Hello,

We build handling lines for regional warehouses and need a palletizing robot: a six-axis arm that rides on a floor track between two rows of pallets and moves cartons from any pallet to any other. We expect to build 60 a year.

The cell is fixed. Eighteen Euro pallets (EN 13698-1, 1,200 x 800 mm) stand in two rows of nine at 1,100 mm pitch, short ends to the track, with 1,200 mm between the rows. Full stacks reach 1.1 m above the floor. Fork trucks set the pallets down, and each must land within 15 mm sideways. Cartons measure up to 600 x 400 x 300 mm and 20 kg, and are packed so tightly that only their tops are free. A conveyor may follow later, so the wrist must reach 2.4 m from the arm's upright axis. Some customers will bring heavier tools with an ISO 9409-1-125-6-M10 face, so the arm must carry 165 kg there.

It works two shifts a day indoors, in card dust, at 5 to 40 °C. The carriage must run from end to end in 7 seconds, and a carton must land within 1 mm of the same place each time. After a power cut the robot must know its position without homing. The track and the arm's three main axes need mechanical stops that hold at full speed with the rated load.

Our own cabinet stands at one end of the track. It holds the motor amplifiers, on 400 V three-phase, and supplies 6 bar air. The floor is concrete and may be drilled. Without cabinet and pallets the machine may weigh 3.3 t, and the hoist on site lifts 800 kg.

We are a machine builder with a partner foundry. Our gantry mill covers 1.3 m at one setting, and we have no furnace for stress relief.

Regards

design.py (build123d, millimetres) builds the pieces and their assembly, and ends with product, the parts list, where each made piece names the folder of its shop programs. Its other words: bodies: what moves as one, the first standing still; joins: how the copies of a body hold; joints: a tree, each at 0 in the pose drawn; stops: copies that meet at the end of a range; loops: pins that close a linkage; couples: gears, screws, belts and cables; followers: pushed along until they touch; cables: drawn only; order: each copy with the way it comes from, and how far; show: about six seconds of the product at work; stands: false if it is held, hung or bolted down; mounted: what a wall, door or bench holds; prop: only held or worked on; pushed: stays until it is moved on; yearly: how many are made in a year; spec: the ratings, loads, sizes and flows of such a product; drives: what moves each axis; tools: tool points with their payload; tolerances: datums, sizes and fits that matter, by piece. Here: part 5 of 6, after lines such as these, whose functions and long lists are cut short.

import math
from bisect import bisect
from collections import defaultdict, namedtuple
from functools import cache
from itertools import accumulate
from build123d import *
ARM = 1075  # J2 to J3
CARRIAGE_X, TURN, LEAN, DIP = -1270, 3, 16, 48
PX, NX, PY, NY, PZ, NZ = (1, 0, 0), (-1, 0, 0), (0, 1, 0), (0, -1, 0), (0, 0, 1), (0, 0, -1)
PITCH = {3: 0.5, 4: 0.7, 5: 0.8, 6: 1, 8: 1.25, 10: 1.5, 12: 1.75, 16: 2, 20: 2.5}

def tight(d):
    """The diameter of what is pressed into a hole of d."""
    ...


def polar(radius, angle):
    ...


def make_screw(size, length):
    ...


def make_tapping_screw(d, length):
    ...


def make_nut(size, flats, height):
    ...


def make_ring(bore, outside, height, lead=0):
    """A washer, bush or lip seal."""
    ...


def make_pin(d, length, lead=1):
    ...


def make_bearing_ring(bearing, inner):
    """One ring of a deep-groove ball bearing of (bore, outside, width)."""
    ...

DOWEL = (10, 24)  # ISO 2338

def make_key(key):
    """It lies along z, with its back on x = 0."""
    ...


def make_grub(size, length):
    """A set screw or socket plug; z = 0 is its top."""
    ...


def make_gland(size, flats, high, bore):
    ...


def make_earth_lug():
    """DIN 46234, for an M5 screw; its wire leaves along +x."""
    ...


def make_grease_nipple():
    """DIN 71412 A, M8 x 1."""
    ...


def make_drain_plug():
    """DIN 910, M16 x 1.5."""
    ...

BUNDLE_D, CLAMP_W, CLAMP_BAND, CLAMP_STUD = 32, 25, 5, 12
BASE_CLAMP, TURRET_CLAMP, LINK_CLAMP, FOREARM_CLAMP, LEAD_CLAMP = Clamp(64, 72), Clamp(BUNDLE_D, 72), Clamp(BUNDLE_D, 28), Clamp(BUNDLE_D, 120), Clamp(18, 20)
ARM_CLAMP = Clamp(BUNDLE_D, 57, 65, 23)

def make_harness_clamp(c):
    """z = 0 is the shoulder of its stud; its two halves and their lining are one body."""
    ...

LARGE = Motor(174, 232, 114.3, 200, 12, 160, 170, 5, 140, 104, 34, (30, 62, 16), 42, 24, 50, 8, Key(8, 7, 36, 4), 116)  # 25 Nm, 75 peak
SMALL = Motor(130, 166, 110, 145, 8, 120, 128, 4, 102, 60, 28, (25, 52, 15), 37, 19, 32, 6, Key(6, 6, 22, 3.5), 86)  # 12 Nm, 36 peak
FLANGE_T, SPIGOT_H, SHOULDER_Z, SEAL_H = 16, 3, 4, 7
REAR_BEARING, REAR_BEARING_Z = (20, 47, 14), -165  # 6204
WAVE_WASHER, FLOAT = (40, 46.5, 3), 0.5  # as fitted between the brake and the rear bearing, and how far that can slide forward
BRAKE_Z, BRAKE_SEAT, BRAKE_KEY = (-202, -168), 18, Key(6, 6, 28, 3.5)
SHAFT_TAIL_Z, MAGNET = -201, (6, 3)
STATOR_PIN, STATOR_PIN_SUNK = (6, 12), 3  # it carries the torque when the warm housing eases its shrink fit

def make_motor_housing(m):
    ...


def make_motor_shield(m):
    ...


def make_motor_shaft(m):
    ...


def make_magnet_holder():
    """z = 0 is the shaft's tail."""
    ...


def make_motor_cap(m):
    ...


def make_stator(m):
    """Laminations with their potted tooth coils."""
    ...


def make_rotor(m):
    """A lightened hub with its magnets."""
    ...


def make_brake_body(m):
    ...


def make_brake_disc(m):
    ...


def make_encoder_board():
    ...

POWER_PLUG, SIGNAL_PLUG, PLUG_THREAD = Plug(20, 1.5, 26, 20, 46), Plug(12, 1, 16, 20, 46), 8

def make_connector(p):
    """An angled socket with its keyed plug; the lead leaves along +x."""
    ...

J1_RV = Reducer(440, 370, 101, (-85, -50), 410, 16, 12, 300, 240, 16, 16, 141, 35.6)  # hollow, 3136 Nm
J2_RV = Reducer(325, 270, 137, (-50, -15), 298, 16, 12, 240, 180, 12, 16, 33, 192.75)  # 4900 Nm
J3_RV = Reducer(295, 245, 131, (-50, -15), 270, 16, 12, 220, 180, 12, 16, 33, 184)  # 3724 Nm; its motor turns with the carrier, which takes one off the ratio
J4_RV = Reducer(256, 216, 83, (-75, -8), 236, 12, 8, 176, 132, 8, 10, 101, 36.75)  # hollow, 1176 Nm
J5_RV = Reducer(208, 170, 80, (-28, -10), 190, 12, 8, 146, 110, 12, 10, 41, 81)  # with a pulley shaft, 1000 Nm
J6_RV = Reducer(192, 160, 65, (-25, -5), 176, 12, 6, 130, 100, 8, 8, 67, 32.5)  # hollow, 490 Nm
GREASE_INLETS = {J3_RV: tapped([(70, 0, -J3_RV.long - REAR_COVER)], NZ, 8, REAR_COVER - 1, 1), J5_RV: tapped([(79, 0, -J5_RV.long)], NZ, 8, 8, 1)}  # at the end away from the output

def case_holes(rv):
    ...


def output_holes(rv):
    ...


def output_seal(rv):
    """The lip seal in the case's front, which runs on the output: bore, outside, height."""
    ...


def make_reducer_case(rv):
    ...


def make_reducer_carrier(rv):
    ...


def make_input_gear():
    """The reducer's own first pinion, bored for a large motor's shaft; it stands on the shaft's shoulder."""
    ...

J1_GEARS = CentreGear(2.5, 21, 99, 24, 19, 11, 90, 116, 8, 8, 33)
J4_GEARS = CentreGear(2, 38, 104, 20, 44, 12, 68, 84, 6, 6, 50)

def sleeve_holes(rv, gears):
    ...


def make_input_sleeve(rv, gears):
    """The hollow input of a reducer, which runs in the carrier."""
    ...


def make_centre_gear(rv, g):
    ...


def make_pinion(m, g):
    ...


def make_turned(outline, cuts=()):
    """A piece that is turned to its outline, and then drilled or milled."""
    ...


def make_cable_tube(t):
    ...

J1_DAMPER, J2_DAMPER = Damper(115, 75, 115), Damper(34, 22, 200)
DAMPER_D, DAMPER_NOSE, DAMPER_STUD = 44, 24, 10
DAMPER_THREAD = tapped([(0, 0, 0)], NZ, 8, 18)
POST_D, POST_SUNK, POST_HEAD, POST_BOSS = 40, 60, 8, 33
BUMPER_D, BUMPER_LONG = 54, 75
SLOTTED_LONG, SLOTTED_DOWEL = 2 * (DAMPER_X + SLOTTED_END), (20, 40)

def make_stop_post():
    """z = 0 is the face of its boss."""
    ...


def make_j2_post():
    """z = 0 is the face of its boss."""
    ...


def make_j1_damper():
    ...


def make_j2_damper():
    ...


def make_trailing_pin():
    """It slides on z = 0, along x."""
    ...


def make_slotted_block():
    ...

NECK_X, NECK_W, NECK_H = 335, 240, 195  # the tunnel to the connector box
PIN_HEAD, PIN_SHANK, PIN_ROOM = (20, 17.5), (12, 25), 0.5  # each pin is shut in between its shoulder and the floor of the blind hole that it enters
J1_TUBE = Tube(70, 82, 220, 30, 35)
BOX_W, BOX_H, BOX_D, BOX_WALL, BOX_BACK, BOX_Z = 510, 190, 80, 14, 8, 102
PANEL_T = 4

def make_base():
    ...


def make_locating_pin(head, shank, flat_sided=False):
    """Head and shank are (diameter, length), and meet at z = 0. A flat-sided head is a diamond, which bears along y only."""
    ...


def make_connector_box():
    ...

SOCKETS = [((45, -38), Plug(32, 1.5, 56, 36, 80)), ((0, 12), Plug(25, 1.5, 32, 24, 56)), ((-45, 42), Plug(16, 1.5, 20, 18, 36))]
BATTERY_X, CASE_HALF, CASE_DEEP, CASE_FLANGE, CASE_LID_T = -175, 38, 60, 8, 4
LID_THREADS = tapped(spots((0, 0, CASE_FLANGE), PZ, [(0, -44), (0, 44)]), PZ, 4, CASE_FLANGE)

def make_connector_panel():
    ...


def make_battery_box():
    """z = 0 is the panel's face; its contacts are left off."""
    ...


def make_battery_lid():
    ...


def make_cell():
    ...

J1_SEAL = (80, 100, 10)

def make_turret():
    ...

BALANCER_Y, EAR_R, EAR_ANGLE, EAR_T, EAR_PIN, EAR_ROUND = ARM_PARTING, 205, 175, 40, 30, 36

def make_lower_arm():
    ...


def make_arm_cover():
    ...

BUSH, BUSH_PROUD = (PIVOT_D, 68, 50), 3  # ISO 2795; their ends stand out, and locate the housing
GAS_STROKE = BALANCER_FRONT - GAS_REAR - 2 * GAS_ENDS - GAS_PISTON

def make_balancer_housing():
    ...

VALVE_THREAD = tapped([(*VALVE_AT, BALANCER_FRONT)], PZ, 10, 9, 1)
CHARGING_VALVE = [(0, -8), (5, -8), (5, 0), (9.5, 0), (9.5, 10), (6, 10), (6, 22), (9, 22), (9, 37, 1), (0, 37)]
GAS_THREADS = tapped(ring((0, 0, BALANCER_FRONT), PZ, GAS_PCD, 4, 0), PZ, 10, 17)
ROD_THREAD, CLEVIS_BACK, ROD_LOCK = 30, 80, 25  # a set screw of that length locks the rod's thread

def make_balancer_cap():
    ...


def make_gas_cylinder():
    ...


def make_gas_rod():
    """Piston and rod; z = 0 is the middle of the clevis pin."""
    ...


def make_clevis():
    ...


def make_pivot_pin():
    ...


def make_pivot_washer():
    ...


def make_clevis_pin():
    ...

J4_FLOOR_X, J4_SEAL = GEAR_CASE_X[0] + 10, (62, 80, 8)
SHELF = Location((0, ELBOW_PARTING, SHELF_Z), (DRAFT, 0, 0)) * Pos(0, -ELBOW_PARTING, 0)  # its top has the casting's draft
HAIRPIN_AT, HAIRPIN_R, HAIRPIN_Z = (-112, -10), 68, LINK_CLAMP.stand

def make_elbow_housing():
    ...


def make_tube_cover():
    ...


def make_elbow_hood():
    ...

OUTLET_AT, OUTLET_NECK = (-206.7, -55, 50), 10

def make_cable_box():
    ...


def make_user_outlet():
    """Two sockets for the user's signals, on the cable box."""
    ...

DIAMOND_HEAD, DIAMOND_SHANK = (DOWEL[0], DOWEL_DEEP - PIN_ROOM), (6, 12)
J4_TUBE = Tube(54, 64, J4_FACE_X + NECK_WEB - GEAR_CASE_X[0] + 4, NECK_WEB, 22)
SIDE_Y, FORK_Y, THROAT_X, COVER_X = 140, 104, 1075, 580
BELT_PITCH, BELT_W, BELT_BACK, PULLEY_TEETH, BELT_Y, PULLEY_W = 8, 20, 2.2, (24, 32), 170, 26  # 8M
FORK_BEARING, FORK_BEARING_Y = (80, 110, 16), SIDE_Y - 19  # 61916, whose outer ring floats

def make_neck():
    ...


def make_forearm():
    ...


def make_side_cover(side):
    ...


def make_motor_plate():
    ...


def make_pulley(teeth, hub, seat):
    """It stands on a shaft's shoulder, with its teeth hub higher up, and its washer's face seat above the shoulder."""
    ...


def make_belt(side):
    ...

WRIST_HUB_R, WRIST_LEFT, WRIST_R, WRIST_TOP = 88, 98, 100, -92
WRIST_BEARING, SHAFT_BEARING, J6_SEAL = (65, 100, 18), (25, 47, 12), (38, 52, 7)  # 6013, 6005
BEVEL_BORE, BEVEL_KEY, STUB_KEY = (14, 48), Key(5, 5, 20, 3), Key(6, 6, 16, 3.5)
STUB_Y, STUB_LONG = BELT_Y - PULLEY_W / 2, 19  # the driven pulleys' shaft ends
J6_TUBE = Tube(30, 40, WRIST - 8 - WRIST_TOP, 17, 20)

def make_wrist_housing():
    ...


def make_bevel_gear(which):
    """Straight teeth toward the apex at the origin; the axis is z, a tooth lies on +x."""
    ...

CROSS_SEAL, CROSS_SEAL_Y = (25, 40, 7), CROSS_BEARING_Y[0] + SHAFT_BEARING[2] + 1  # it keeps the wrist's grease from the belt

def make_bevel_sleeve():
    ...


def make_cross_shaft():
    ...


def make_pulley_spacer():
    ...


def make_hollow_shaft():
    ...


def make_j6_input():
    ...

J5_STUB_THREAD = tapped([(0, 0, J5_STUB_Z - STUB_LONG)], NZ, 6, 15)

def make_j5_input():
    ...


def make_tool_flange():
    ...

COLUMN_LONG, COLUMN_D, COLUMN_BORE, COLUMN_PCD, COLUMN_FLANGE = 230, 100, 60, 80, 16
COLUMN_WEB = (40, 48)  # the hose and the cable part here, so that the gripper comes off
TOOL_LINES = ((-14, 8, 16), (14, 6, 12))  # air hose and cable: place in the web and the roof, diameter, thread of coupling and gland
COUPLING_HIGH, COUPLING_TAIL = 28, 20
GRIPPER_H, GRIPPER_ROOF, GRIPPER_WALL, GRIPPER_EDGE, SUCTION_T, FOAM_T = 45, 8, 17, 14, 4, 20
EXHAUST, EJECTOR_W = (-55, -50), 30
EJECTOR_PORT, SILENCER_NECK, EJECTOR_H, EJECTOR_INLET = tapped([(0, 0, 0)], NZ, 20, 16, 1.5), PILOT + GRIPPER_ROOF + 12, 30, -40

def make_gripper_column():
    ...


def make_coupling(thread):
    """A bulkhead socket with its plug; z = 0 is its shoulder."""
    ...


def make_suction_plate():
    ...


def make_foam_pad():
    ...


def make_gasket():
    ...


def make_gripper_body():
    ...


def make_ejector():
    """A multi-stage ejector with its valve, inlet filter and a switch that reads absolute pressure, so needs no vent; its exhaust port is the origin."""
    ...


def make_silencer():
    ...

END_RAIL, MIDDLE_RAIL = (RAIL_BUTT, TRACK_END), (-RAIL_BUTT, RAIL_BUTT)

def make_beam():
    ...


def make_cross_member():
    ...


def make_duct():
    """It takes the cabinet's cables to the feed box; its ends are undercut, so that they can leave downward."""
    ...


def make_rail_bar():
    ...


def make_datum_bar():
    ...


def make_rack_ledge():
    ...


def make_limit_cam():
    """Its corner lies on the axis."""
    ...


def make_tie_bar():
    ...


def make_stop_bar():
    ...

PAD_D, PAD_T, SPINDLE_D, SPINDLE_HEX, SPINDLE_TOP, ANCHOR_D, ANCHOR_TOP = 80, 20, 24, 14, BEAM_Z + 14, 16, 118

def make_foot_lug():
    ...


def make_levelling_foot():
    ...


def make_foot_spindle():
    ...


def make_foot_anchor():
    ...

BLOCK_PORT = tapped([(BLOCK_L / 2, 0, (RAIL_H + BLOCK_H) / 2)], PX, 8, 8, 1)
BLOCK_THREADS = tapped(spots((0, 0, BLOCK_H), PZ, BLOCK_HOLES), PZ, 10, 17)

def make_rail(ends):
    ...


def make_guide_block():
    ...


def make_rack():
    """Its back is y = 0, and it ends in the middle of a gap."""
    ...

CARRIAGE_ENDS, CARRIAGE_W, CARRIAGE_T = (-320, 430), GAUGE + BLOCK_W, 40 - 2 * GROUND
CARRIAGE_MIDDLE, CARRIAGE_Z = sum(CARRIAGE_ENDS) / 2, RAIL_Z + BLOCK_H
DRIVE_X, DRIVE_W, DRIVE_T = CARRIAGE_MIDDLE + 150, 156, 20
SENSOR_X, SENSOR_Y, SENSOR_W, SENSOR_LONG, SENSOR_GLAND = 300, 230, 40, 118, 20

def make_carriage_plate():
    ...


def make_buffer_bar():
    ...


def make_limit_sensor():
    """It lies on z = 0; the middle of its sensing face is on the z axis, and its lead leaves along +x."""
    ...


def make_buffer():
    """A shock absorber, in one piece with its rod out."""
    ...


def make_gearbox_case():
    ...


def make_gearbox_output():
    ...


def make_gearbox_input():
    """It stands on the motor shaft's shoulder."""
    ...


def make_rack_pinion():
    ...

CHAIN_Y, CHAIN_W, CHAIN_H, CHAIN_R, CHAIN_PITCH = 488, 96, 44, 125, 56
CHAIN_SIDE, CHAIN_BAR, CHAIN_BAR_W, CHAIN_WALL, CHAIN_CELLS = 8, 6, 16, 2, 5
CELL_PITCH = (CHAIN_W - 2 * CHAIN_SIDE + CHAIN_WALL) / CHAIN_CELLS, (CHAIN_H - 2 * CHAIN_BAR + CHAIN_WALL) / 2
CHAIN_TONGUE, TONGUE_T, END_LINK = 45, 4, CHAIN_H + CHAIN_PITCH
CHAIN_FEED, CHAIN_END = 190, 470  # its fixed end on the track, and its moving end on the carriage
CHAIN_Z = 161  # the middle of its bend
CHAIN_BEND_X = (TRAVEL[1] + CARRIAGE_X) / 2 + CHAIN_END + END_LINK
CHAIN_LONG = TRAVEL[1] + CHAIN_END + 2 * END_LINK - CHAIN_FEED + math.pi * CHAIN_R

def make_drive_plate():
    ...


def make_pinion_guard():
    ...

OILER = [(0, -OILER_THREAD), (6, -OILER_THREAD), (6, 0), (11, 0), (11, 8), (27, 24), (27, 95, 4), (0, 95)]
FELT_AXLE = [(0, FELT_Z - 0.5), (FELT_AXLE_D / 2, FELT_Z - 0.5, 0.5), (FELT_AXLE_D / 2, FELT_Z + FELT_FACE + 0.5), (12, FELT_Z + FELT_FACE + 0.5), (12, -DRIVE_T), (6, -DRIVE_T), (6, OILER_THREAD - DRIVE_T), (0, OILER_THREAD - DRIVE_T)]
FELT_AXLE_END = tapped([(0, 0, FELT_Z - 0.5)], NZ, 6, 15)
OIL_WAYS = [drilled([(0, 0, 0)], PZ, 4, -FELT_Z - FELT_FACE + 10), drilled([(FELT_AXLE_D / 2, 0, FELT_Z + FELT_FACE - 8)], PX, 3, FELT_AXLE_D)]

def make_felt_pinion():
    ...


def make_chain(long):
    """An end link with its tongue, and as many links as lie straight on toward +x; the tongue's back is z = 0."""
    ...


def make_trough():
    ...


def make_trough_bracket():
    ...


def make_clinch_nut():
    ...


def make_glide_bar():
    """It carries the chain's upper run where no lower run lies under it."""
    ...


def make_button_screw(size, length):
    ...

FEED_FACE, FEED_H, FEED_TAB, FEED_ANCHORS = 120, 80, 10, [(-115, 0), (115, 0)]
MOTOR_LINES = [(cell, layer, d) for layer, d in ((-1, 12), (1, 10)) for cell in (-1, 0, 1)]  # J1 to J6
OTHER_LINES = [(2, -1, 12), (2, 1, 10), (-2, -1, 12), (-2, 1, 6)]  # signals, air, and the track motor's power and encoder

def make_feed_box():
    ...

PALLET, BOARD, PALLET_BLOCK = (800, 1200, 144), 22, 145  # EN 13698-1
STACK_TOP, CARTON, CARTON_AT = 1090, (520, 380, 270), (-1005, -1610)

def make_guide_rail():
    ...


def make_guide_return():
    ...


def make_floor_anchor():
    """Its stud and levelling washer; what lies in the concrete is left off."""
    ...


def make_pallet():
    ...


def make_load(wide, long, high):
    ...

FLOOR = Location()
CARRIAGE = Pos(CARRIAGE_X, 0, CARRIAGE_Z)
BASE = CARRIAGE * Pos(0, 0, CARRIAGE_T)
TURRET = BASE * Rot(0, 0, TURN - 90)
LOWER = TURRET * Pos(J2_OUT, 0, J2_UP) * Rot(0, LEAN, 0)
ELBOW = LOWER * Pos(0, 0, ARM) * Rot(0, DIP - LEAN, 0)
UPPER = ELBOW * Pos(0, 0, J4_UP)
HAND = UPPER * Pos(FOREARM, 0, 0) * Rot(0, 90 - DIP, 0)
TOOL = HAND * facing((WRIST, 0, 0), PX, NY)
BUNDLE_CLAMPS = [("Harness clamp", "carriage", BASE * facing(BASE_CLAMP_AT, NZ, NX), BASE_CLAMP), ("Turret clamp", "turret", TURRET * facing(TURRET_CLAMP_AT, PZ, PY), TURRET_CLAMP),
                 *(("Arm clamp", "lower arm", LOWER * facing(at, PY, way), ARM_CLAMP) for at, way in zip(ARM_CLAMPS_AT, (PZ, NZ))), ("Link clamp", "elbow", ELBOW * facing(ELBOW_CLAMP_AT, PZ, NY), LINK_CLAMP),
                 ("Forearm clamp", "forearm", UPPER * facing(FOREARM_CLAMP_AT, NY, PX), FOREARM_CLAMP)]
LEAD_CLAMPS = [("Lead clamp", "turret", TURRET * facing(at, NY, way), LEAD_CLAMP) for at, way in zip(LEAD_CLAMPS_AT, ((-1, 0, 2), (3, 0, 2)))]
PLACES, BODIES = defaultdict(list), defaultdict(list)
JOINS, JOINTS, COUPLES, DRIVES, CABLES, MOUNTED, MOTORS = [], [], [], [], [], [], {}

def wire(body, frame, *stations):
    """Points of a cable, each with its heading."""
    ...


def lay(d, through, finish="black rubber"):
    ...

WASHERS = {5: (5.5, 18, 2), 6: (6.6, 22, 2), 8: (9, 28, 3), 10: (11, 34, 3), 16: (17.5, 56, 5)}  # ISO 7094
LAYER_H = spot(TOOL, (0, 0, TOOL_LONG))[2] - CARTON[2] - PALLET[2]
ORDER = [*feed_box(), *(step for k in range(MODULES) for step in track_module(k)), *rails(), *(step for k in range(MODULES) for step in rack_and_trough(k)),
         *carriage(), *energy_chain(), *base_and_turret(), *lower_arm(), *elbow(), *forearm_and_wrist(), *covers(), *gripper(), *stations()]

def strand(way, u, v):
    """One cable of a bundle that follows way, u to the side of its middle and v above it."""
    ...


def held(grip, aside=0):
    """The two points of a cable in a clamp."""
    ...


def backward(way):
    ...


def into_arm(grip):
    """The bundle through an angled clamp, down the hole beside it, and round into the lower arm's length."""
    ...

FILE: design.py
def harness():
    shelf = ELBOW * SHELF
    in_base, on_turret, from_hub, from_head, on_elbow, in_forearm = ((into_arm if grip[1] == "lower arm" else held)(grip) for grip in BUNDLE_CLAMPS)
    # The loops over J2 and J3 arch across those joints' axes, and bend on 120 or more over the whole range. They wear braided sleeves
    j2_loop = wire("turret", TURRET, ((95, 322, 500), (0.4, 0.8, 0.4)), ((187, 420, 597), (0.6, 0.35, 0.7))) + wire("lower arm", LOWER, ((-30, 430, 48), (0.33, -0.3, 0.9)))
    j3_loop = wire("lower arm", LOWER, ((50, 472, ARM - 55), (0.55, 0.45, 0.7))) + wire("elbow", ELBOW, ((123, 450, 160), (0.33, -0.65, 0.7)), ((173, 274, 222), (0.15, -1, 0)))
    for loop in (on_turret[1:] + j2_loop + from_hub[:1], backward(from_head[:1]) + j3_loop + on_elbow[:1]):
        lay(BUNDLE_D + 2, loop)
    to_turret = in_base + wire("carriage", BASE, ((85, 0, 75), NX), ((0, 0, 160), PZ)) + wire("turret", TURRET, ((0, 0, 398), PZ))
    to_elbow = to_turret + wire("turret", TURRET, ((26, 60, 463), (0.5, 0.85, 0.1))) + on_turret + j2_loop + from_hub + backward(from_head) + j3_loop + on_elbow
    # Between the elbow's clamp and the forearm's, the wrist's cables are free for 1.25 m: J4's full turn either way twists them 290 degrees a metre, and they are
    # robot cables and hose for 360. The hairpin also gives the length that twisting takes
    (x, y), r, z = HAIRPIN_AT, HAIRPIN_R, HAIRPIN_Z
    to_shelf = to_elbow + wire("elbow", shelf, ((124, -8, z), NX))
    hairpin = wire("elbow", shelf, ((15, 2, z), NX), ((x, y + r, z), NX), ((x - r, y, z), NY), ((x, y - r, z), PX), ((105, y - r, z), PX))
    to_forearm = to_shelf + hairpin + wire("elbow", UPPER, ((255, 0, 0), PX)) + in_forearm

    def start(socket, u, v):
        (y, z), _ = SOCKETS[socket]
        return wire("carriage", BASE, ((NECK_X + BOX_D + PANEL_T - PLUG_THREAD, y + u / 3, BOX_Z + z + v / 3), NX))

    def back(y, z):
        """Over the hairpin, from the tube cover to the cable box."""
        return ((30, y, z), NX), ((-100, y, z), NX)

    # Each motor's power lead and encoder lead: the trunk that they follow, their places round its rim, and their ways from there. The air hose is the trunk's core
    j1_held, j2_held = ([held(grip, aside) for aside in (3 * way, -6 * way)] for grip, way in zip(LEAD_CLAMPS, (-1, 1)))
    branches = {
        "J1": (to_turret, BASE_CLAMP.bore, (-112, -135), [wire("turret", TURRET, ((-66, -42, 452), (-1, -0.4, 0.15))) + j1_held[0],
                                             wire("turret", TURRET, ((-70, -46, 446), (-1, -0.4, 0.1))) + j1_held[1] + wire("turret", TURRET, ((-168, -58, 570), PZ))]),
        "J2": (to_turret, BASE_CLAMP.bore, (-68, -45), [wire("turret", TURRET, ((26, -46, 458), (0.6, -0.4, 0.7))) + j2_held[0] + wire("turret", TURRET, ((185, -140, 570), (0.4, -1, 0.2)), ((209, -222, 582), NY)),
                                           wire("turret", TURRET, ((34, -46, 456), (0.6, -0.4, 0.7))) + j2_held[1] + wire("turret", TURRET, ((170, -140, 552), (0.3, -1, 0.1)), ((195, -262, 566), NY))]),
        "J3": (to_shelf, BUNDLE_D, (30, -14), [wire("elbow", shelf, *back(-20, 60), ((-166, -95, 58), NY), ((-162, -160, -4), (0.3, 0, -1))),
                                         wire("elbow", shelf, *back(-9, 60), ((-180, -110, 58), NY), ((-172, -187, -8), (0.3, 0, -1)))]),
        "J4": (to_elbow, BUNDLE_D, (-52, -90), [wire("elbow", shelf, ((128, 5, 28), NX)), wire("elbow", shelf, ((130, 18, 18), NX), ((84, 24, 24), (-1, 0.3, 0.3)))]),
        "J5": (to_forearm, BUNDLE_D, (112, 74), [wire("forearm", UPPER, ((740, 48, 80), PX), ((1000, 48, 80), PX)), wire("forearm", UPPER, ((740, 82, 78), PX), ((1005, 82, 78), PX))]),
        "J6": (to_forearm, BUNDLE_D, (188, 150), [wire("forearm", UPPER, ((662, -30, 55), (0.3, -0.3, 0.9))), wire("forearm", UPPER, ((655, -60, 50), (0.2, -0.5, 0.8)))])}
    for axis, (way, trunk, angles, tails) in branches.items():
        for k, d in enumerate((12 if axis in ("J1", "J2", "J3") else 10, 6)):
            place = polar((trunk - d) / 2, angles[k])
            lay(d, start(k, *place) + strand(way, *place) + tails[k] + MOTORS[axis]["plugs"][k])
    user = polar(7.5, -112)
    lay(5, start(1, *user) + strand(to_shelf, *user) + wire("elbow", shelf, *back(0, 72), (Vector(OUTLET_AT) + Vector(PX) * OUTLET_NECK, NX)))
    for socket, place, (u, d, _) in zip((2, 1), ((0, 0), polar(13, -134)), TOOL_LINES):
        y, finish = -u / 3, "black rubber" if socket == 1 else "dark grey plastic"
        coil = ((660, y, -2), PX), ((708, y, 42), PZ), ((668, y + 6, 86), NX), ((628, y + 30, 20), NZ), ((720, y, -80), PX)  # J5 draws its slack from here
        lay(d, start(socket, *place) + strand(to_forearm, *place) + wire("forearm", UPPER, *coil, ((1000, y, -80), PX), ((1090, y, 0), (0.6, 0, 0.8)))
            + wire("wrist", HAND, ((WRIST_TOP - 12, y, 0), PX)) + wire("tool", TOOL, ((-y, 0, -45), PZ), ((u, 0, COLUMN_WEB[0] - COUPLING_HIGH), PZ)), finish)
        lay(d, wire("tool", TOOL, ((u, 0, COLUMN_WEB[0] + COUPLING_TAIL), PZ), ((u, 0, COLUMN_LONG + GRIPPER_ROOF), PZ), ((u - 2, -28, COLUMN_LONG + 34), (-0.1, -1, 0)),
                    ((EXHAUST[0] + EJECTOR_W / 2, -78 - u, COLUMN_LONG + 30), (-0.8, -0.6, 0))), finish)
    lay(4, wire("carriage", BASE, ((NECK_X + 40, BATTERY_X + CASE_HALF, BOX_Z), PY), ((NECK_X + 45, -50, BOX_Z + 8), PY)) + [[*start(1, -24, 0)[0][:2], PX]])
    for end in (-1, 1):
        lay(4, wire("carriage", CARRIAGE, ((CARRIAGE_MIDDLE + end * (SENSOR_X + SENSOR_W / 2 - SENSOR_LONG - SENSOR_GLAND), SENSOR_Y, -SENSOR_W / 2), (-end, 0, 0)),
                    ((CARRIAGE_MIDDLE + end * 4, 40, -25), NY), ((CARRIAGE_MIDDLE + end * 4, 4 * end, 0), PZ),
                    ((CARRIAGE_MIDDLE + end * 4, 4 * end, CARRIAGE_T + 2), PZ), ((CARRIAGE_MIDDLE + 40, 12 * end, CARRIAGE_T + 25), PX), ((290, 52 * end, CARRIAGE_T + 80), (1, 0, 0.4))) + [[*start(1, 24 * end, -12)[0][:2], PX]])

    def plugged(socket, dx=0, dz=0):
        (y, z), p = SOCKETS[socket]
        x = NECK_X + BOX_D + PANEL_T + p.rise + dx
        return wire("carriage", BASE, ((x - 40, CHAIN_Y - 90, BOX_Z + 40 + z / 2 + dz), (0.45, -1, 0)), *(((x, at, BOX_Z + z + dz), NY) for at in (BOX_W / 2, y + p.reach)))

    ends = [plugged(0, *polar(12, 60 * k)) for k in range(len(MOTOR_LINES))] + [plugged(1), plugged(2)]
    ends += [wire("carriage", CARRIAGE, ((DRIVE_X + 130, CHAIN_Y + 25 + 15 * k, 300), PZ)) + MOTORS["track"]["plugs"][k] for k in (0, 1)]
    low, glide, end = CHAIN_Z - CHAIN_R, CHAIN_Z - CHAIN_R + CHAIN_H, CHAIN_H / 2

    def rolling(y, v=0):
        """The bend, and the upper run, which glides on the lower; v is toward the inside of the bend."""
        r = CHAIN_R - v
        return (wire("track", FLOOR, ((CHAIN_BEND_X, y, low + v), PX), ((CHAIN_BEND_X + r, y, CHAIN_Z), PZ), ((CHAIN_BEND_X, y, CHAIN_Z + r), NX), ((CHAIN_BEND_X - 900, y, glide - v), NX), ((CARRIAGE_X + CHAIN_END + 900, y, glide - v), NX))
                + wire("carriage", CARRIAGE, ((CHAIN_END + END_LINK, y, end - v), NX)))

    for y in (CHAIN_Y - (CHAIN_W - CHAIN_SIDE) / 2, CHAIN_Y + (CHAIN_W - CHAIN_SIDE) / 2):
        lay(CHAIN_SIDE, rolling(y))
    for (cell, layer, d), last in zip(MOTOR_LINES + OTHER_LINES, ends):
        u, v = cell * CELL_PITCH[0], layer * CELL_PITCH[1] / 2
        y = CHAIN_Y - u
        lay(d, wire("track", FLOOR, ((u, FEED_FACE, low + v), PY), ((u, CHAIN_Y - 85, low + v), PY), ((85, y, low + v), PX), ((CHAIN_FEED, y, low + v), PX)) + rolling(y, v)
            + wire("carriage", CARRIAGE, ((CHAIN_END - 35, y, end - v), NX), ((CHAIN_END - 100 - v, y, end + 65), PZ)) + last, "light grey plastic")


harness()


def copies(name, piece):
    return [place * piece for place in PLACES[name]]


if __name__ == "__main__":
    assembly = Compound(children=[
        *copies("Beam", make_beam()),  # Beam
        *copies("Cross member", make_cross_member()),  # Cross member
        *copies("Tie bar", make_tie_bar()),  # Tie bar
        *copies("Foot lug", make_foot_lug()),  # Foot lug
        *copies("Rail bar", make_rail_bar()),  # Rail bar
        *copies("Datum bar", make_datum_bar()),  # Datum bar
        *copies("Rack ledge", make_rack_ledge()),  # Rack ledge
        *copies("Duct", make_duct()),  # Duct
        *copies("Stop bar", make_stop_bar()),  # Stop bar
        *copies("Trough", make_trough()),  # Trough
        *copies("Trough bracket", make_trough_bracket()),  # Trough bracket
        *copies("Limit cam", make_limit_cam()),  # Limit cam
        *copies("Carriage plate", make_carriage_plate()),  # Carriage plate
        *copies("Drive plate", make_drive_plate()),  # Drive plate
        *copies("Pinion guard", make_pinion_guard()),  # Pinion guard
        *copies("Glide bar", make_glide_bar()),  # Glide bar
        *copies("Buffer bar", make_buffer_bar()),  # Buffer bar
        *copies("Guide rail", make_guide_rail()),  # Guide rail
        *copies("Guide return", make_guide_return()),  # Guide return
        *copies("Base", make_base()),  # Base
        *copies("Connector box", make_connector_box()),  # Connector box
        *copies("Connector panel", make_connector_panel()),  # Connector panel
        *copies("Turret", make_turret()),  # Turret
        *copies("Lower arm", make_lower_arm()),  # Lower arm
        *copies("Balancer housing", make_balancer_housing()),  # Balancer housing
        *copies("Elbow housing", make_elbow_housing()),  # Elbow housing
        *copies("Wrist housing", make_wrist_housing()),  # Wrist housing
        *copies("Forearm", make_forearm()),  # Forearm
        *copies("Right side cover", make_side_cover(-1)),  # Right side cover
        *copies("Left side cover", make_side_cover(1)),  # Left side cover
        *copies("Neck", make_neck()),  # Neck
        *copies("Arm cover", make_arm_cover()),  # Arm cover
        *copies("Tube cover", make_tube_cover()),  # Tube cover
        *copies("Elbow hood", make_elbow_hood()),  # Elbow hood
        *copies("Cable box", make_cable_box()),  # Cable box
        *copies("Balancer cap", make_balancer_cap()),  # Balancer cap
        *copies("Clevis", make_clevis()),  # Clevis
        *copies("Clevis pin", make_clevis_pin()),  # Clevis pin
        *copies("Pivot pin", make_pivot_pin()),  # Pivot pin
        *copies("Pivot washer", make_pivot_washer()),  # Pivot washer
        *copies("Stop post", make_stop_post()),  # Stop post
        *copies("J2 post", make_j2_post()),  # J2 post
        *copies("Trailing pin", make_trailing_pin()),  # Trailing pin
        *copies("Slotted block", make_slotted_block()),  # Slotted block
        *copies("J1 centre gear", make_centre_gear(J1_RV, J1_GEARS)),  # J1 centre gear
        *copies("J1 pinion", make_pinion(LARGE, J1_GEARS)),  # J1 pinion
        *copies("J4 centre gear", make_centre_gear(J4_RV, J4_GEARS)),  # J4 centre gear
        *copies("J4 pinion", make_pinion(SMALL, J4_GEARS)),  # J4 pinion
        *copies("J1 cable tube", make_cable_tube(J1_TUBE)),  # J1 cable tube
        *copies("J4 cable tube", make_cable_tube(J4_TUBE)),  # J4 cable tube
        *copies("J6 cable tube", make_cable_tube(J6_TUBE)),  # J6 cable tube
        *copies("Motor plate", make_motor_plate()),  # Motor plate
        *copies("Bevel sleeve", make_bevel_sleeve()),  # Bevel sleeve
        *copies("Cross shaft", make_cross_shaft()),  # Cross shaft
        *copies("Pulley spacer", make_pulley_spacer()),  # Pulley spacer
        *copies("Hollow shaft", make_hollow_shaft()),  # Hollow shaft
        *copies("Tool flange", make_tool_flange()),  # Tool flange
        *copies("Gripper column", make_gripper_column()),  # Gripper column
        *copies("Gripper body", make_gripper_body()),  # Gripper body
        *copies("Suction plate", make_suction_plate()),  # Suction plate
        *copies("Foam pad", make_foam_pad()),  # Foam pad
        *copies("Large motor housing", make_motor_housing(LARGE)),  # Large motor housing
        *copies("Large end shield", make_motor_shield(LARGE)),  # Large end shield
        *copies("Large motor shaft", make_motor_shaft(LARGE)),  # Large motor shaft
        *copies("Large encoder cap", make_motor_cap(LARGE)),  # Large encoder cap
        *copies("Small motor housing", make_motor_housing(SMALL)),  # Small motor housing
        *copies("Small end shield", make_motor_shield(SMALL)),  # Small end shield
        *copies("Small motor shaft", make_motor_shaft(SMALL)),  # Small motor shaft
        *copies("Small encoder cap", make_motor_cap(SMALL)),  # Small encoder cap
        *copies("Encoder board", make_encoder_board()),  # Encoder board
        *copies("Magnet holder", make_magnet_holder()),  # Magnet holder
        *copies("Large stator", make_stator(LARGE)),  # Large stator
        *copies("Large rotor", make_rotor(LARGE)),  # Large rotor
        *copies("Large brake", make_brake_body(LARGE)),  # Large brake
        *copies("Large brake disc", make_brake_disc(LARGE)),  # Large brake disc
        *copies("Large shaft seal", make_ring(LARGE.bearing[0], LARGE.seal, SEAL_H)),  # Large shaft seal
        *copies("Large motor key", make_key(LARGE.key)),  # Large motor key
        *copies("Small stator", make_stator(SMALL)),  # Small stator
        *copies("Small rotor", make_rotor(SMALL)),  # Small rotor
        *copies("Small brake", make_brake_body(SMALL)),  # Small brake
        *copies("Small brake disc", make_brake_disc(SMALL)),  # Small brake disc
        *copies("Small shaft seal", make_ring(SMALL.bearing[0], SMALL.seal, SEAL_H)),  # Small shaft seal
        *copies("Small motor key", make_key(SMALL.key)),  # Small motor key
        *copies("Bearing 6204 inner", make_bearing_ring(REAR_BEARING, True)),  # Bearing 6204 inner
        *copies("Bearing 6204 outer", make_bearing_ring(REAR_BEARING, False)),  # Bearing 6204 outer
        *copies("Bearing 6205 inner", make_bearing_ring(SMALL.bearing, True)),  # Bearing 6205 inner
        *copies("Bearing 6205 outer", make_bearing_ring(SMALL.bearing, False)),  # Bearing 6205 outer
        *copies("Bearing 6005 inner", make_bearing_ring(SHAFT_BEARING, True)),  # Bearing 6005 inner
        *copies("Bearing 6005 outer", make_bearing_ring(SHAFT_BEARING, False)),  # Bearing 6005 outer
        *copies("Bearing 6206 inner", make_bearing_ring(LARGE.bearing, True)),  # Bearing 6206 inner
        *copies("Bearing 6206 outer", make_bearing_ring(LARGE.bearing, False)),  # Bearing 6206 outer
        *copies("Bearing 6013 inner", make_bearing_ring(WRIST_BEARING, True)),  # Bearing 6013 inner
        *copies("Bearing 6013 outer", make_bearing_ring(WRIST_BEARING, False)),  # Bearing 6013 outer
        *copies("Bearing 61916 inner", make_bearing_ring(FORK_BEARING, True)),  # Bearing 61916 inner
        *copies("Bearing 61916 outer", make_bearing_ring(FORK_BEARING, False)),  # Bearing 61916 outer
        *copies("Encoder magnet", make_pin(*MAGNET, 0.2)),  # Encoder magnet
        *copies("Brake key", make_key(BRAKE_KEY)),  # Brake key
        *copies("Stator pin", make_pin(*STATOR_PIN, 0.6)),  # Stator pin
        *copies("Board screw", make_tapping_screw(2.9, 9.5)),  # Board screw
        *copies("Plate screw", make_tapping_screw(4.2, 16)),  # Plate screw
        *copies("Power plug", make_connector(POWER_PLUG)),  # Power plug
        *copies("Signal plug", make_connector(SIGNAL_PLUG)),  # Signal plug
        *copies("Arm power socket", make_connector(SOCKETS[0][1])),  # Arm power socket
        *copies("Arm signal socket", make_connector(SOCKETS[1][1])),  # Arm signal socket
        *copies("Air inlet", make_connector(SOCKETS[2][1])),  # Air inlet
        *copies("J1 reducer", make_reducer_case(J1_RV)),  # J1 reducer
        *copies("J1 reducer output", make_reducer_carrier(J1_RV)),  # J1 reducer output
        *copies("J1 reducer input", make_input_sleeve(J1_RV, J1_GEARS)),  # J1 reducer input
        *copies("J2 reducer", make_reducer_case(J2_RV)),  # J2 reducer
        *copies("J2 reducer output", make_reducer_carrier(J2_RV)),  # J2 reducer output
        *copies("J2 input gear", make_input_gear()),  # J2 input gear
        *copies("J3 reducer", make_reducer_case(J3_RV)),  # J3 reducer
        *copies("J3 reducer output", make_reducer_carrier(J3_RV)),  # J3 reducer output
        *copies("J3 input gear", make_input_gear()),  # J3 input gear
        *copies("J4 reducer", make_reducer_case(J4_RV)),  # J4 reducer
        *copies("J4 reducer output", make_reducer_carrier(J4_RV)),  # J4 reducer output
        *copies("J4 reducer input", make_input_sleeve(J4_RV, J4_GEARS)),  # J4 reducer input
        *copies("J5 reducer", make_reducer_case(J5_RV)),  # J5 reducer
        *copies("J5 reducer output", make_reducer_carrier(J5_RV)),  # J5 reducer output
        *copies("J5 reducer input", make_j5_input()),  # J5 reducer input
        *copies("J6 reducer", make_reducer_case(J6_RV)),  # J6 reducer
        *copies("J6 reducer output", make_reducer_carrier(J6_RV)),  # J6 reducer output
        *copies("J6 reducer input", make_j6_input()),  # J6 reducer input
        *copies("J1 tube seal", make_ring(*J1_SEAL)),  # J1 tube seal
        *copies("J4 tube seal", make_ring(*J4_SEAL)),  # J4 tube seal
        *copies("J6 tube seal", make_ring(*J6_SEAL)),  # J6 tube seal
        *copies("J1 output seal", make_ring(*output_seal(J1_RV))),  # J1 output seal
        *copies("J2 output seal", make_ring(*output_seal(J2_RV))),  # J2 output seal
        *copies("J3 output seal", make_ring(*output_seal(J3_RV))),  # J3 output seal
        *copies("J4 output seal", make_ring(*output_seal(J4_RV))),  # J4 output seal
        *copies("J5 output seal", make_ring(*output_seal(J5_RV))),  # J5 output seal
        *copies("J6 output seal", make_ring(*output_seal(J6_RV))),  # J6 output seal
        *copies("Cross shaft seal", make_ring(*CROSS_SEAL)),  # Cross shaft seal
        *copies("Stop bumper", make_ring(POST_D, BUMPER_D, BUMPER_LONG)),  # Stop bumper
        *copies("J1 damper", make_j1_damper()),  # J1 damper
        *copies("J2 damper", make_j2_damper()),  # J2 damper
        *copies("Motor pulley", make_pulley(PULLEY_TEETH[0], STUB_Y - SIDE_Y - SHOULDER_Z, SMALL.end_long + 0.5)),  # Motor pulley
        *copies("Driven pulley", make_pulley(PULLEY_TEETH[1], 0, STUB_LONG + 0.5)),  # Driven pulley
        *copies("J5 belt", make_belt(-1)),  # J5 belt
        *copies("J6 belt", make_belt(1)),  # J6 belt
        *copies("Bevel pinion", make_bevel_gear(0)),  # Bevel pinion
        *copies("Bevel wheel", make_bevel_gear(1)),  # Bevel wheel
        *copies("Pulley key", make_key(STUB_KEY)),  # Pulley key
        *copies("Bevel key", make_key(BEVEL_KEY)),  # Bevel key
        *copies("Gas spring", make_gas_cylinder()),  # Gas spring
        *copies("Gas spring rod", make_gas_rod()),  # Gas spring rod
        *copies("Charging valve", make_turned(CHARGING_VALVE)),  # Charging valve
        *copies("Pivot bush", make_ring(BUSH[0], tight(BUSH[1]), BUSH[2], 0.5)),  # Pivot bush
        *copies("Ear bush", make_ring(EAR_PIN, tight(EAR_PIN + 6), EAR_T, 0.3)),  # Ear bush
        *copies("Set screw", make_grub(8, ROD_LOCK)),  # Set screw
        *copies("Grease plug", make_grub(8, 7)),  # Grease plug
        *copies("Harness clamp", make_harness_clamp(BASE_CLAMP)),  # Harness clamp
        *copies("Turret clamp", make_harness_clamp(TURRET_CLAMP)),  # Turret clamp
        *copies("Arm clamp", make_harness_clamp(ARM_CLAMP)),  # Arm clamp
        *copies("Link clamp", make_harness_clamp(LINK_CLAMP)),  # Link clamp
        *copies("Forearm clamp", make_harness_clamp(FOREARM_CLAMP)),  # Forearm clamp
        *copies("Lead clamp", make_harness_clamp(LEAD_CLAMP)),  # Lead clamp
        *copies("Earth lug", make_earth_lug()),  # Earth lug
        *copies("Gland M12", make_gland(12, 15, 22, 6.6)),  # Gland M12
        *copies("Gland M16", make_gland(16, 19, 25, 10)),  # Gland M16
        *copies("Air coupling", make_coupling(TOOL_LINES[0][2])),  # Air coupling
        *copies("Tool socket", make_coupling(TOOL_LINES[1][2])),  # Tool socket
        *copies("Gasket", make_gasket()),  # Gasket
        *copies("Wave washer", make_ring(*WAVE_WASHER)),  # Wave washer
        *copies("Grease nipple", make_grease_nipple()),  # Grease nipple
        *copies("Drain plug", make_drain_plug()),  # Drain plug
        *copies("Battery box", make_battery_box()),  # Battery box
        *copies("Battery lid", make_battery_lid()),  # Battery lid
        *copies("Encoder cell", make_cell()),  # Encoder cell
        *copies("User outlet", make_user_outlet()),  # User outlet
        *copies("Ejector", make_ejector()),  # Ejector
        *copies("Silencer", make_silencer()),  # Silencer
        *copies("Rail", make_rail(END_RAIL)),  # Rail
        *copies("Middle rail", make_rail(MIDDLE_RAIL)),  # Middle rail
        *copies("Guide block", make_guide_block()),  # Guide block
        *copies("Rack", make_rack()),  # Rack
        *copies("Rack pinion", make_rack_pinion()),  # Rack pinion
        *copies("Gearbox", make_gearbox_case()),  # Gearbox
        *copies("Gearbox output", make_gearbox_output()),  # Gearbox output
        *copies("Gearbox input", make_gearbox_input()),  # Gearbox input
        *copies("Lubricator", make_turned(OILER)),  # Lubricator
        *copies("Felt pinion", make_felt_pinion()),  # Felt pinion
        *copies("Felt axle", make_turned(FELT_AXLE, [FELT_AXLE_END, *OIL_WAYS])),  # Felt axle
        *copies("Buffer", make_buffer()),  # Buffer
        *copies("Limit sensor", make_limit_sensor()),  # Limit sensor
        *copies("Feed box", make_feed_box()),  # Feed box
        *copies("Levelling foot", make_levelling_foot()),  # Levelling foot
        *copies("Foot spindle", make_foot_spindle()),  # Foot spindle
        *copies("Foot anchor", make_foot_anchor()),  # Foot anchor
        *copies("Floor anchor", make_floor_anchor()),  # Floor anchor
        *copies("Lock nut", make_nut(SPINDLE_D, 36, 12)),  # Lock nut
        *copies("Nut M16", make_nut(16, 24, 14.8)),  # Nut M16
        *copies("Nut M12", make_nut(12, 18, 10.8)),  # Nut M12
        *copies("Clinch nut", make_clinch_nut()),  # Clinch nut
        *copies("Trough screw", make_button_screw(8, 16)),  # Trough screw
        *copies("Button screw", make_button_screw(6, 12)),  # Button screw
        *copies("Dowel", make_pin(*DOWEL)),  # Dowel
        *copies("Stop dowel", make_pin(*SLOTTED_DOWEL, 2)),  # Stop dowel
        *copies("Round locating pin", make_locating_pin(PIN_HEAD, PIN_SHANK)),  # Round locating pin
        *copies("Flat-sided locating pin", make_locating_pin(PIN_HEAD, PIN_SHANK, flat_sided=True)),  # Flat-sided locating pin
        *copies("Diamond dowel", make_locating_pin(DIAMOND_HEAD, DIAMOND_SHANK, flat_sided=True)),  # Diamond dowel
        *copies("Washer M5", make_ring(*WASHERS[5])),  # Washer M5
        *copies("Washer M6", make_ring(*WASHERS[6])),  # Washer M6
        *copies("Washer M8", make_ring(*WASHERS[8])),  # Washer M8
        *copies("Washer M10", make_ring(*WASHERS[10])),  # Washer M10
        *copies("Washer M16", make_ring(*WASHERS[16])),  # Washer M16
        *copies("Pallet", make_pallet()),  # Pallet
        *copies("Stack", make_load(*PALLET[:2], STACK_TOP - PALLET[2])),  # Stack
        *copies("Layer", make_load(*PALLET[:2], LAYER_H)),  # Layer
        *copies("Carton", make_load(*CARTON)),  # Carton
        *copies("Energy chain", make_chain(CHAIN_BEND_X - CHAIN_FEED)),  # Energy chain
        *copies("Chain end", make_chain(END_LINK)),  # Chain end
        *copies("Screw M4x10", make_screw(4, 10)),  # Screw M4x10
        *copies("Screw M4x12", make_screw(4, 12)),  # Screw M4x12
        *copies("Screw M4x45", make_screw(4, 45)),  # Screw M4x45
        *copies("Screw M5x8", make_screw(5, 8)),  # Screw M5x8
        *copies("Screw M5x12", make_screw(5, 12)),  # Screw M5x12
        *copies("Screw M5x16", make_screw(5, 16)),  # Screw M5x16
        *copies("Screw M5x45", make_screw(5, 45)),  # Screw M5x45
        *copies("Screw M5x50", make_screw(5, 50)),  # Screw M5x50
        *copies("Screw M6x12", make_screw(6, 12)),  # Screw M6x12
        *copies("Screw M6x16", make_screw(6, 16)),  # Screw M6x16
        *copies("Screw M6x25", make_screw(6, 25)),  # Screw M6x25
        *copies("Screw M6x60", make_screw(6, 60)),  # Screw M6x60
        *copies("Screw M8x20", make_screw(8, 20)),  # Screw M8x20
        *copies("Screw M8x25", make_screw(8, 25)),  # Screw M8x25
        *copies("Screw M8x30", make_screw(8, 30)),  # Screw M8x30
        *copies("Screw M8x40", make_screw(8, 40)),  # Screw M8x40
        *copies("Screw M8x45", make_screw(8, 45)),  # Screw M8x45
        *copies("Screw M8x70", make_screw(8, 70)),  # Screw M8x70
        *copies("Screw M10x20", make_screw(10, 20)),  # Screw M10x20
        *copies("Screw M10x30", make_screw(10, 30)),  # Screw M10x30
        *copies("Screw M10x35", make_screw(10, 35)),  # Screw M10x35
        *copies("Screw M10x40", make_screw(10, 40)),  # Screw M10x40
        *copies("Screw M10x80", make_screw(10, 80)),  # Screw M10x80
        *copies("Screw M12x25", make_screw(12, 25)),  # Screw M12x25
        *copies("Screw M12x30", make_screw(12, 30)),  # Screw M12x30
        *copies("Screw M12x35", make_screw(12, 35)),  # Screw M12x35
        *copies("Screw M12x45", make_screw(12, 45)),  # Screw M12x45
        *copies("Screw M12x50", make_screw(12, 50)),  # Screw M12x50
        *copies("Screw M12x55", make_screw(12, 55)),  # Screw M12x55
        *copies("Screw M12x65", make_screw(12, 65)),  # Screw M12x65
        *copies("Screw M12x75", make_screw(12, 75)),  # Screw M12x75

        *copies("Screw M16x30", make_screw(16, 30)),  # Screw M16x30
        *copies("Screw M16x35", make_screw(16, 35)),  # Screw M16x35
        *copies("Screw M16x50", make_screw(16, 50)),  # Screw M16x50
        *copies("Screw M16x55", make_screw(16, 55)),  # Screw M16x55
        *copies("Screw M16x70", make_screw(16, 70)),  # Screw M16x70
        *copies("Screw M20x70", make_screw(20, 70)),  # Screw M20x70
    ])

MILD, C45, ALLOY_STEEL, GEAR_STEEL, IRON = "mild steel S235", "steel C45", "alloy steel 42CrMo4", "case-hardening steel 16MnCr5", "ductile iron"
GREY_IRON, ALLOY, CAST_ALLOY, PLASTIC, ACETAL = "cast iron", "aluminium 6061-T6", "aluminium A356", "PC-ABS V0", "acetal (POM)"
BRASS = "brass C360"
YELLOW_PLASTIC, RED_PLASTIC, GREY_PLASTIC = "#f2ee30 plastic", "#e83838 plastic", "#58595b plastic"
YELLOW, LIGHT_GREY, GREY, DARK_GREY, BLACK = "#f2ee30 paint", "#d4d6d6 paint", "#58595b paint", "#3e3f41 paint", "#262728 paint"
BLACKENED, CARD = "blackened steel", "#8f6f5c paint"
J1_UNIT, J2_UNIT, J3_UNIT = "hollow cycloidal reducer RV-320C, 35.6:1", "cycloidal reducer RV-500N, 192.75:1", "cycloidal reducer RV-380N with rear cover, 185:1"
J4_UNIT, J5_UNIT, J6_UNIT = "hollow cycloidal reducer RV-120C, 36.75:1", "cycloidal reducer 1000 Nm with pulley shaft, sealed at the rear, 81:1", "hollow cycloidal reducer 490 Nm, 32.5:1"
GUIDE_UNIT, RACK_UNIT, GEARBOX_UNIT = "profile rail linear guide, size 45", "hardened rack and pinion set with felt lubricating pinion, module 4", "planetary gearbox 140 with splined shaft, 8:1"
GAS_UNIT, FOOT_UNIT = f"nitrogen tension gas spring, 28 kN, {GAS_STROKE} stroke, twin tube, 150 bar at half stroke", "levelling jack M24 x 1.5, hollow for an M16 anchor"
CHAIN_UNIT = f"gliding energy chain of {math.ceil(CHAIN_LONG / CHAIN_PITCH)} links, inside 80 x 32, R {CHAIN_R}, with shelves, separators, and end links with tie-down combs"
BATTERY_UNIT = "panel-mounted battery case for four D cells, with lid and 0.5 A fuse, 6 V"


def made(name, material, finish):
    return {"folder": name.lower().replace(" ", "_"), "material": material, "finish": finish}


def tapped_in(*holes):
    return [{"male": False, "d": h.size, "pitch": h.pitch, "from": list(p), "to": list(Vector(p) - Vector(h.out) * h.depth)} for h in holes for p in h.at]


def bought(name, grams, finish="steel", holes=(), material="steel"):
    return {"bought": name, "finish": finish, "material": material, "grams": grams} | ({"threads": tapped_in(*holes)} if holes else {})


def male(d, pitch, start, end):
    return {"threads": [{"male": True, "d": d, "pitch": pitch, "from": [0, 0, start], "to": [0, 0, end]}]}


def plug(name, p, grams):
    return bought(name, grams, "black plastic", material="zinc") | male(p.thread, p.pitch, 0, -PLUG_THREAD)


def seal(bore, outside, height):
    return bought(f"lip seal {bore} x {outside} x {height} FKM", outside // 3, "black rubber", material="rubber FKM")


def clamp(c, grams):
    return bought(f"rubber-lined harness clamp {c.bore} on an M8 stud, {c.stand} high" + f", angled {c.tilt} degrees" * bool(c.tilt), grams, "zinc steel") | male(8, PITCH[8], 0, -CLAMP_STUD)


def damper(d, grams):
    return bought(f"one-shot crash damper, {d.kilonewtons} kN over {d.stroke} stroke, {d.kilonewtons * d.stroke} J", grams, BLACKENED)


def key_of(key):
    return bought(f"parallel key DIN 6885 A {key.wide} x {key.high} x {key.long}", round(key.wide * key.high * key.long * 0.0075))


# The copies that meet at the two ends of a range
STOPS = {"track": [["Buffer-1", "Stop bar-1"], ["Buffer-3", "Stop bar-2"]], "trailing pin": [["Trailing pin-1", f"J1 damper-{k}"] for k in (1, 2)],
         "J2": [[f"J2 damper-{k}", "J2 post-1"] for k in (1, 2)], "J3": 2 * [["Stop bumper-1", "Lower arm-1"]]}

product = {
    "name": "Six-axis palletizing robot on a floor track",
    "yearly": 60,
    "pieces": {
        "Beam": made("Beam", MILD, LIGHT_GREY),
        "Cross member": made("Cross member", MILD, LIGHT_GREY),
        "Tie bar": made("Tie bar", MILD, LIGHT_GREY),
        "Foot lug": made("Foot lug", MILD, LIGHT_GREY),
        "Rail bar": made("Rail bar", MILD, LIGHT_GREY),
        "Datum bar": made("Datum bar", MILD, LIGHT_GREY),
        "Rack ledge": made("Rack ledge", MILD, LIGHT_GREY),
        "Duct": made("Duct", MILD, LIGHT_GREY),
        "Stop bar": made("Stop bar", ALLOY_STEEL, LIGHT_GREY),
        "Trough": made("Trough", MILD, LIGHT_GREY),
        "Trough bracket": made("Trough bracket", MILD, LIGHT_GREY),
        "Limit cam": made("Limit cam", MILD, LIGHT_GREY),
        "Carriage plate": made("Carriage plate", MILD, LIGHT_GREY),
        "Drive plate": made("Drive plate", MILD, LIGHT_GREY),
        "Pinion guard": made("Pinion guard", MILD, LIGHT_GREY),
        "Glide bar": made("Glide bar", MILD, LIGHT_GREY),
        "Buffer bar": made("Buffer bar", MILD, LIGHT_GREY),
        "Guide rail": made("Guide rail", MILD, YELLOW),
        "Guide return": made("Guide return", MILD, YELLOW),
        "Base": made("Base", IRON, DARK_GREY),
        "Connector box": made("Connector box", GREY_IRON, BLACK),
        "Connector panel": made("Connector panel", MILD, BLACK),
        "Turret": made("Turret", IRON, YELLOW),
        "Lower arm": made("Lower arm", IRON, YELLOW),
        "Balancer housing": made("Balancer housing", IRON, YELLOW),
        "Elbow housing": made("Elbow housing", IRON, YELLOW),
        "Wrist housing": made("Wrist housing", IRON, YELLOW),
        "Forearm": made("Forearm", CAST_ALLOY, YELLOW),
        "Right side cover": made("Right side cover", CAST_ALLOY, YELLOW),
        "Left side cover": made("Left side cover", CAST_ALLOY, YELLOW),
        "Neck": made("Neck", C45, GREY),
        "Arm cover": made("Arm cover", PLASTIC, YELLOW_PLASTIC),
        "Tube cover": made("Tube cover", PLASTIC, GREY_PLASTIC),
        "Elbow hood": made("Elbow hood", PLASTIC, YELLOW_PLASTIC),
        "Cable box": made("Cable box", PLASTIC, GREY_PLASTIC),
        "Balancer cap": made("Balancer cap", MILD, YELLOW),
        "Clevis": made("Clevis", C45, YELLOW),
        "Clevis pin": made("Clevis pin", ALLOY_STEEL, BLACKENED),
        "Pivot pin": made("Pivot pin", ALLOY_STEEL, BLACKENED),
        "Pivot washer": made("Pivot washer", C45, BLACKENED),
        "Stop post": made("Stop post", ALLOY_STEEL, BLACKENED),
        "J2 post": made("J2 post", ALLOY_STEEL, BLACKENED),
        "Trailing pin": made("Trailing pin", ALLOY_STEEL, BLACKENED),
        "Slotted block": made("Slotted block", C45, BLACKENED),
        "J1 centre gear": made("J1 centre gear", GEAR_STEEL, "steel"),
        "J1 pinion": made("J1 pinion", GEAR_STEEL, "steel"),
        "J4 centre gear": made("J4 centre gear", GEAR_STEEL, "steel"),
        "J4 pinion": made("J4 pinion", GEAR_STEEL, "steel"),
        "J1 cable tube": made("J1 cable tube", C45, BLACKENED),
        "J4 cable tube": made("J4 cable tube", C45, BLACKENED),
        "J6 cable tube": made("J6 cable tube", C45, BLACKENED),
        "Motor plate": made("Motor plate", ALLOY, "aluminium"),
        "Bevel sleeve": made("Bevel sleeve", C45, BLACKENED),
        "Cross shaft": made("Cross shaft", ALLOY_STEEL, "steel"),
        "Pulley spacer": made("Pulley spacer", C45, BLACKENED),
        "Hollow shaft": made("Hollow shaft", ALLOY_STEEL, "steel"),
        "Tool flange": made("Tool flange", C45, BLACKENED),
        "Gripper column": made("Gripper column", ALLOY, "aluminium"),
        "Gripper body": made("Gripper body", ACETAL, "white plastic"),
        "Suction plate": made("Suction plate", ALLOY, "aluminium"),
        "Foam pad": made("Foam pad", "foam", "black rubber"),
        "Large motor housing": made("Large motor housing", CAST_ALLOY, DARK_GREY),
        "Large end shield": made("Large end shield", ALLOY, DARK_GREY),
        "Large motor shaft": made("Large motor shaft", ALLOY_STEEL, "steel"),
        "Large encoder cap": made("Large encoder cap", PLASTIC, RED_PLASTIC),
        "Small motor housing": made("Small motor housing", CAST_ALLOY, DARK_GREY),
        "Small end shield": made("Small end shield", ALLOY, DARK_GREY),
        "Small motor shaft": made("Small motor shaft", ALLOY_STEEL, "steel"),
        "Small encoder cap": made("Small encoder cap", PLASTIC, RED_PLASTIC),
        "Encoder board": made("Encoder board", "FR4", "green plastic"),
        "Magnet holder": made("Magnet holder", BRASS, "brass"),
        "Large stator": bought("frameless servo motor 400 V 4.5 kW, 25 Nm, 75 Nm peak", 5900, "copper"),
        "Large rotor": bought("frameless servo motor 400 V 4.5 kW, 25 Nm, 75 Nm peak", 4600),
        "Large brake": bought("spring-applied brake 24 V 20 W 50 Nm", 2200),
        "Large brake disc": bought("spring-applied brake 24 V 20 W 50 Nm", 250),
        "Large shaft seal": seal(LARGE.bearing[0], LARGE.seal, SEAL_H),
        "Large motor key": key_of(LARGE.key),
        "Small stator": bought("frameless servo motor 400 V 2.5 kW, 12 Nm, 36 Nm peak", 4000, "copper"),
        "Small rotor": bought("frameless servo motor 400 V 2.5 kW, 12 Nm, 36 Nm peak", 1400),
        "Small brake": bought("spring-applied brake 24 V 20 W 25 Nm", 1150),
        "Small brake disc": bought("spring-applied brake 24 V 20 W 25 Nm", 150),
        "Small shaft seal": seal(SMALL.bearing[0], SMALL.seal, SEAL_H),
        "Small motor key": key_of(SMALL.key),
        "Bearing 6204 inner": {"bought": "BEARING 6204"},
        "Bearing 6204 outer": {"bought": "BEARING 6204"},
        "Bearing 6205 inner": {"bought": "BEARING 6205"},
        "Bearing 6205 outer": {"bought": "BEARING 6205"},
        "Bearing 6005 inner": {"bought": "BEARING 6005"},
        "Bearing 6005 outer": {"bought": "BEARING 6005"},
        "Bearing 6206 inner": bought("ball bearing 6206-2RS", 60),
        "Bearing 6206 outer": bought("ball bearing 6206-2RS", 140),
        "Bearing 6013 inner": bought("open ball bearing 6013", 150),
        "Bearing 6013 outer": bought("open ball bearing 6013", 290),
        "Bearing 61916 inner": bought("ball bearing 61916-2RS", 140),
        "Bearing 61916 outer": bought("ball bearing 61916-2RS", 250),
        "Encoder magnet": {"bought": "MAGNET 6x3"},  # magnetised across its diameter
        "Brake key": key_of(BRAKE_KEY),
        "Stator pin": {"bought": "ISO2338 6x12"},
        "Board screw": {"bought": "TAPPING 2.9x9.5"},
        "Plate screw": {"bought": "TAPPING 4.2x16"},
        "Power plug": plug("angled M23 power connector, 8 poles, 630 V, 30 A continuous", POWER_PLUG, 160),
        "Signal plug": plug("angled M12 signal connector, 8 poles", SIGNAL_PLUG, 45),
        "Arm power socket": plug("angled power connector for six motor cables, 36 poles, 630 V, 30 A continuous", SOCKETS[0][1], 900),
        "Arm signal socket": plug("angled signal connector, 56 poles", SOCKETS[1][1], 280),
        "Air inlet": plug("push-in elbow for 10 mm hose, 10 bar", SOCKETS[2][1], 60),
        "J1 reducer": bought(J1_UNIT, 34000, BLACKENED),
        "J1 reducer output": bought(J1_UNIT, 41000, BLACKENED, [output_holes(J1_RV)]),
        "J1 reducer input": bought(J1_UNIT, 5000, holes=[sleeve_holes(J1_RV, J1_GEARS)]),
        "J2 reducer": bought(J2_UNIT, 12000, BLACKENED),
        "J2 reducer output": bought(J2_UNIT, 44000, BLACKENED, [output_holes(J2_RV)]),
        "J2 input gear": bought(J2_UNIT, 860),
        "J3 reducer": bought(J3_UNIT, 10700, BLACKENED, [GREASE_INLETS[J3_RV]]),
        "J3 reducer output": bought(J3_UNIT, 35000, BLACKENED, [output_holes(J3_RV)]),
        "J3 input gear": bought(J3_UNIT, 860),
        "J4 reducer": bought(J4_UNIT, 10000, GREY),
        "J4 reducer output": bought(J4_UNIT, 8200, BLACKENED, [output_holes(J4_RV)]),
        "J4 reducer input": bought(J4_UNIT, 2000, holes=[sleeve_holes(J4_RV, J4_GEARS)]),
        "J5 reducer": bought(J5_UNIT, 3700, BLACKENED, [case_holes(J5_RV), GREASE_INLETS[J5_RV]]),
        "J5 reducer output": bought(J5_UNIT, 8700, BLACKENED),
        "J5 reducer input": bought(J5_UNIT, 700, holes=[J5_STUB_THREAD]),
        "J6 reducer": bought(J6_UNIT, 3700, BLACKENED),
        "J6 reducer output": bought(J6_UNIT, 5000, BLACKENED, [output_holes(J6_RV)]),
        "J6 reducer input": bought(J6_UNIT, 800),
        "J1 tube seal": seal(*J1_SEAL),
        "J4 tube seal": seal(*J4_SEAL),
        "J6 tube seal": seal(*J6_SEAL),
        **{f"J{k + 1} output seal": seal(*output_seal(rv)) for k, rv in enumerate((J1_RV, J2_RV, J3_RV, J4_RV, J5_RV, J6_RV))},
        "Cross shaft seal": seal(*CROSS_SEAL),
        "Stop bumper": bought("polyurethane bumper bush 40 x 54 x 75, 90 Shore A", 90, YELLOW_PLASTIC, material="TPE"),
        "J1 damper": damper(J1_DAMPER, 510) | {"threads": tapped_in(DAMPER_THREAD)},
        "J2 damper": damper(J2_DAMPER, 230) | male(8, PITCH[8], 0, -DAMPER_STUD),
        "Motor pulley": bought("timing pulley 24-8M-20", 520),
        "Driven pulley": bought("timing pulley 32-8M-20", 900),
        "J5 belt": bought("timing belt 880-8M-20", 100, "black rubber", material="rubber"),
        "J6 belt": bought("timing belt 1200-8M-20", 135, "black rubber", material="rubber"),
        "Bevel pinion": bought("hardened bevel gear, module 2.5, 18 teeth", 230),
        "Bevel wheel": bought("hardened bevel gear, module 2.5, 36 teeth", 520),
        "Pulley key": key_of(STUB_KEY),
        "Bevel key": key_of(BEVEL_KEY),
        "Gas spring": bought(GAS_UNIT, 13000, BLACKENED, [GAS_THREADS, VALVE_THREAD]),
        "Gas spring rod": bought(GAS_UNIT, 4200, "chrome") | male(ROD_THREAD, 2, -CLEVIS_BACK, 30 - CLEVIS_BACK),
        "Charging valve": bought("charging coupling M10 x 1 with check valve and cap, 400 bar", 55, "zinc steel") | male(10, 1, 0, -8),
        "Pivot bush": bought("oil-impregnated sintered bronze bush ISO 2795 60 x 68 x 50", 270, "bronze", material="sintered bronze"),
        "Ear bush": bought("graphite-plugged bronze bush ISO 4379 30 x 36 x 40", 110, "bronze", material="phosphor bronze"),
        "Set screw": {"bought": "ISO4026 M8x25"},
        "Grease plug": bought("socket plug DIN 906 M8 x 1", 2, "zinc steel") | male(8, 1, 0, -7),
        "Harness clamp": clamp(BASE_CLAMP, 170),
        "Turret clamp": clamp(TURRET_CLAMP, 130),
        "Arm clamp": clamp(ARM_CLAMP, 110),
        "Link clamp": clamp(LINK_CLAMP, 80),
        "Forearm clamp": clamp(FOREARM_CLAMP, 190),
        "Lead clamp": clamp(LEAD_CLAMP, 50),
        "Earth lug": bought("ring terminal DIN 46234 5-6", 2, "zinc steel", material="copper"),
        "Gland M12": {"bought": "GLAND M12"},
        "Gland M16": {"bought": "GLAND M16"},
        "Air coupling": bought("bulkhead push-in coupling for 8 mm hose, 10 bar", 45, "brass", material="brass") | male(TOOL_LINES[0][2], 1.5, 0, -8),
        "Tool socket": bought("bulkhead connector with keyed plug, 4 poles, 24 V", 25, "black plastic", material="zinc") | male(TOOL_LINES[1][2], 1.5, 0, -8),
        "Gasket": bought("self-adhesive closed-cell EPDM foam tape 4 x 3", 2, "black rubber", material="foam"),
        "Wave washer": bought("wave spring washer 40 x 46.5 for a 6204, 5 high when free", 2, material="spring steel"),
        "Grease nipple": bought("grease nipple DIN 71412 M8 x 1", 5, "zinc steel") | male(8, 1, 0, -6),
        "Drain plug": bought("plug DIN 910 M16 x 1.5", 45, "brass") | male(16, 1.5, 0, -12),
        "Battery box": bought(BATTERY_UNIT, 190, "black plastic", [LID_THREADS], "ABS"),
        "Battery lid": bought(BATTERY_UNIT, 40, "black plastic", material="ABS"),
        "Encoder cell": bought("alkaline cell LR20 (D), 1.5 V", 140),
        "User outlet": bought("outlet block for signals, 24 V", 400, LIGHT_GREY, material=ALLOY) | male(20, 1.5, 0, -OUTLET_NECK),
        "Ejector": bought("multi-stage vacuum ejector with valve, inlet filter and absolute-pressure switch, 24 V, 6 bar", 250, "black plastic", [EJECTOR_PORT], "PA6-GF30"),
        "Silencer": bought("exhaust silencer M20 x 1.5 with sealing lip", 35, "black plastic", material="PP") | male(20, 1.5, 0, -SILENCER_NECK),
        "Rail": bought(GUIDE_UNIT, 32900),
        "Middle rail": bought(GUIDE_UNIT, 36000),
        "Guide block": bought(GUIDE_UNIT, 2700, holes=[BLOCK_THREADS, BLOCK_PORT]),
        "Rack": bought(RACK_UNIT, 25500),
        "Rack pinion": bought(RACK_UNIT, 1150),
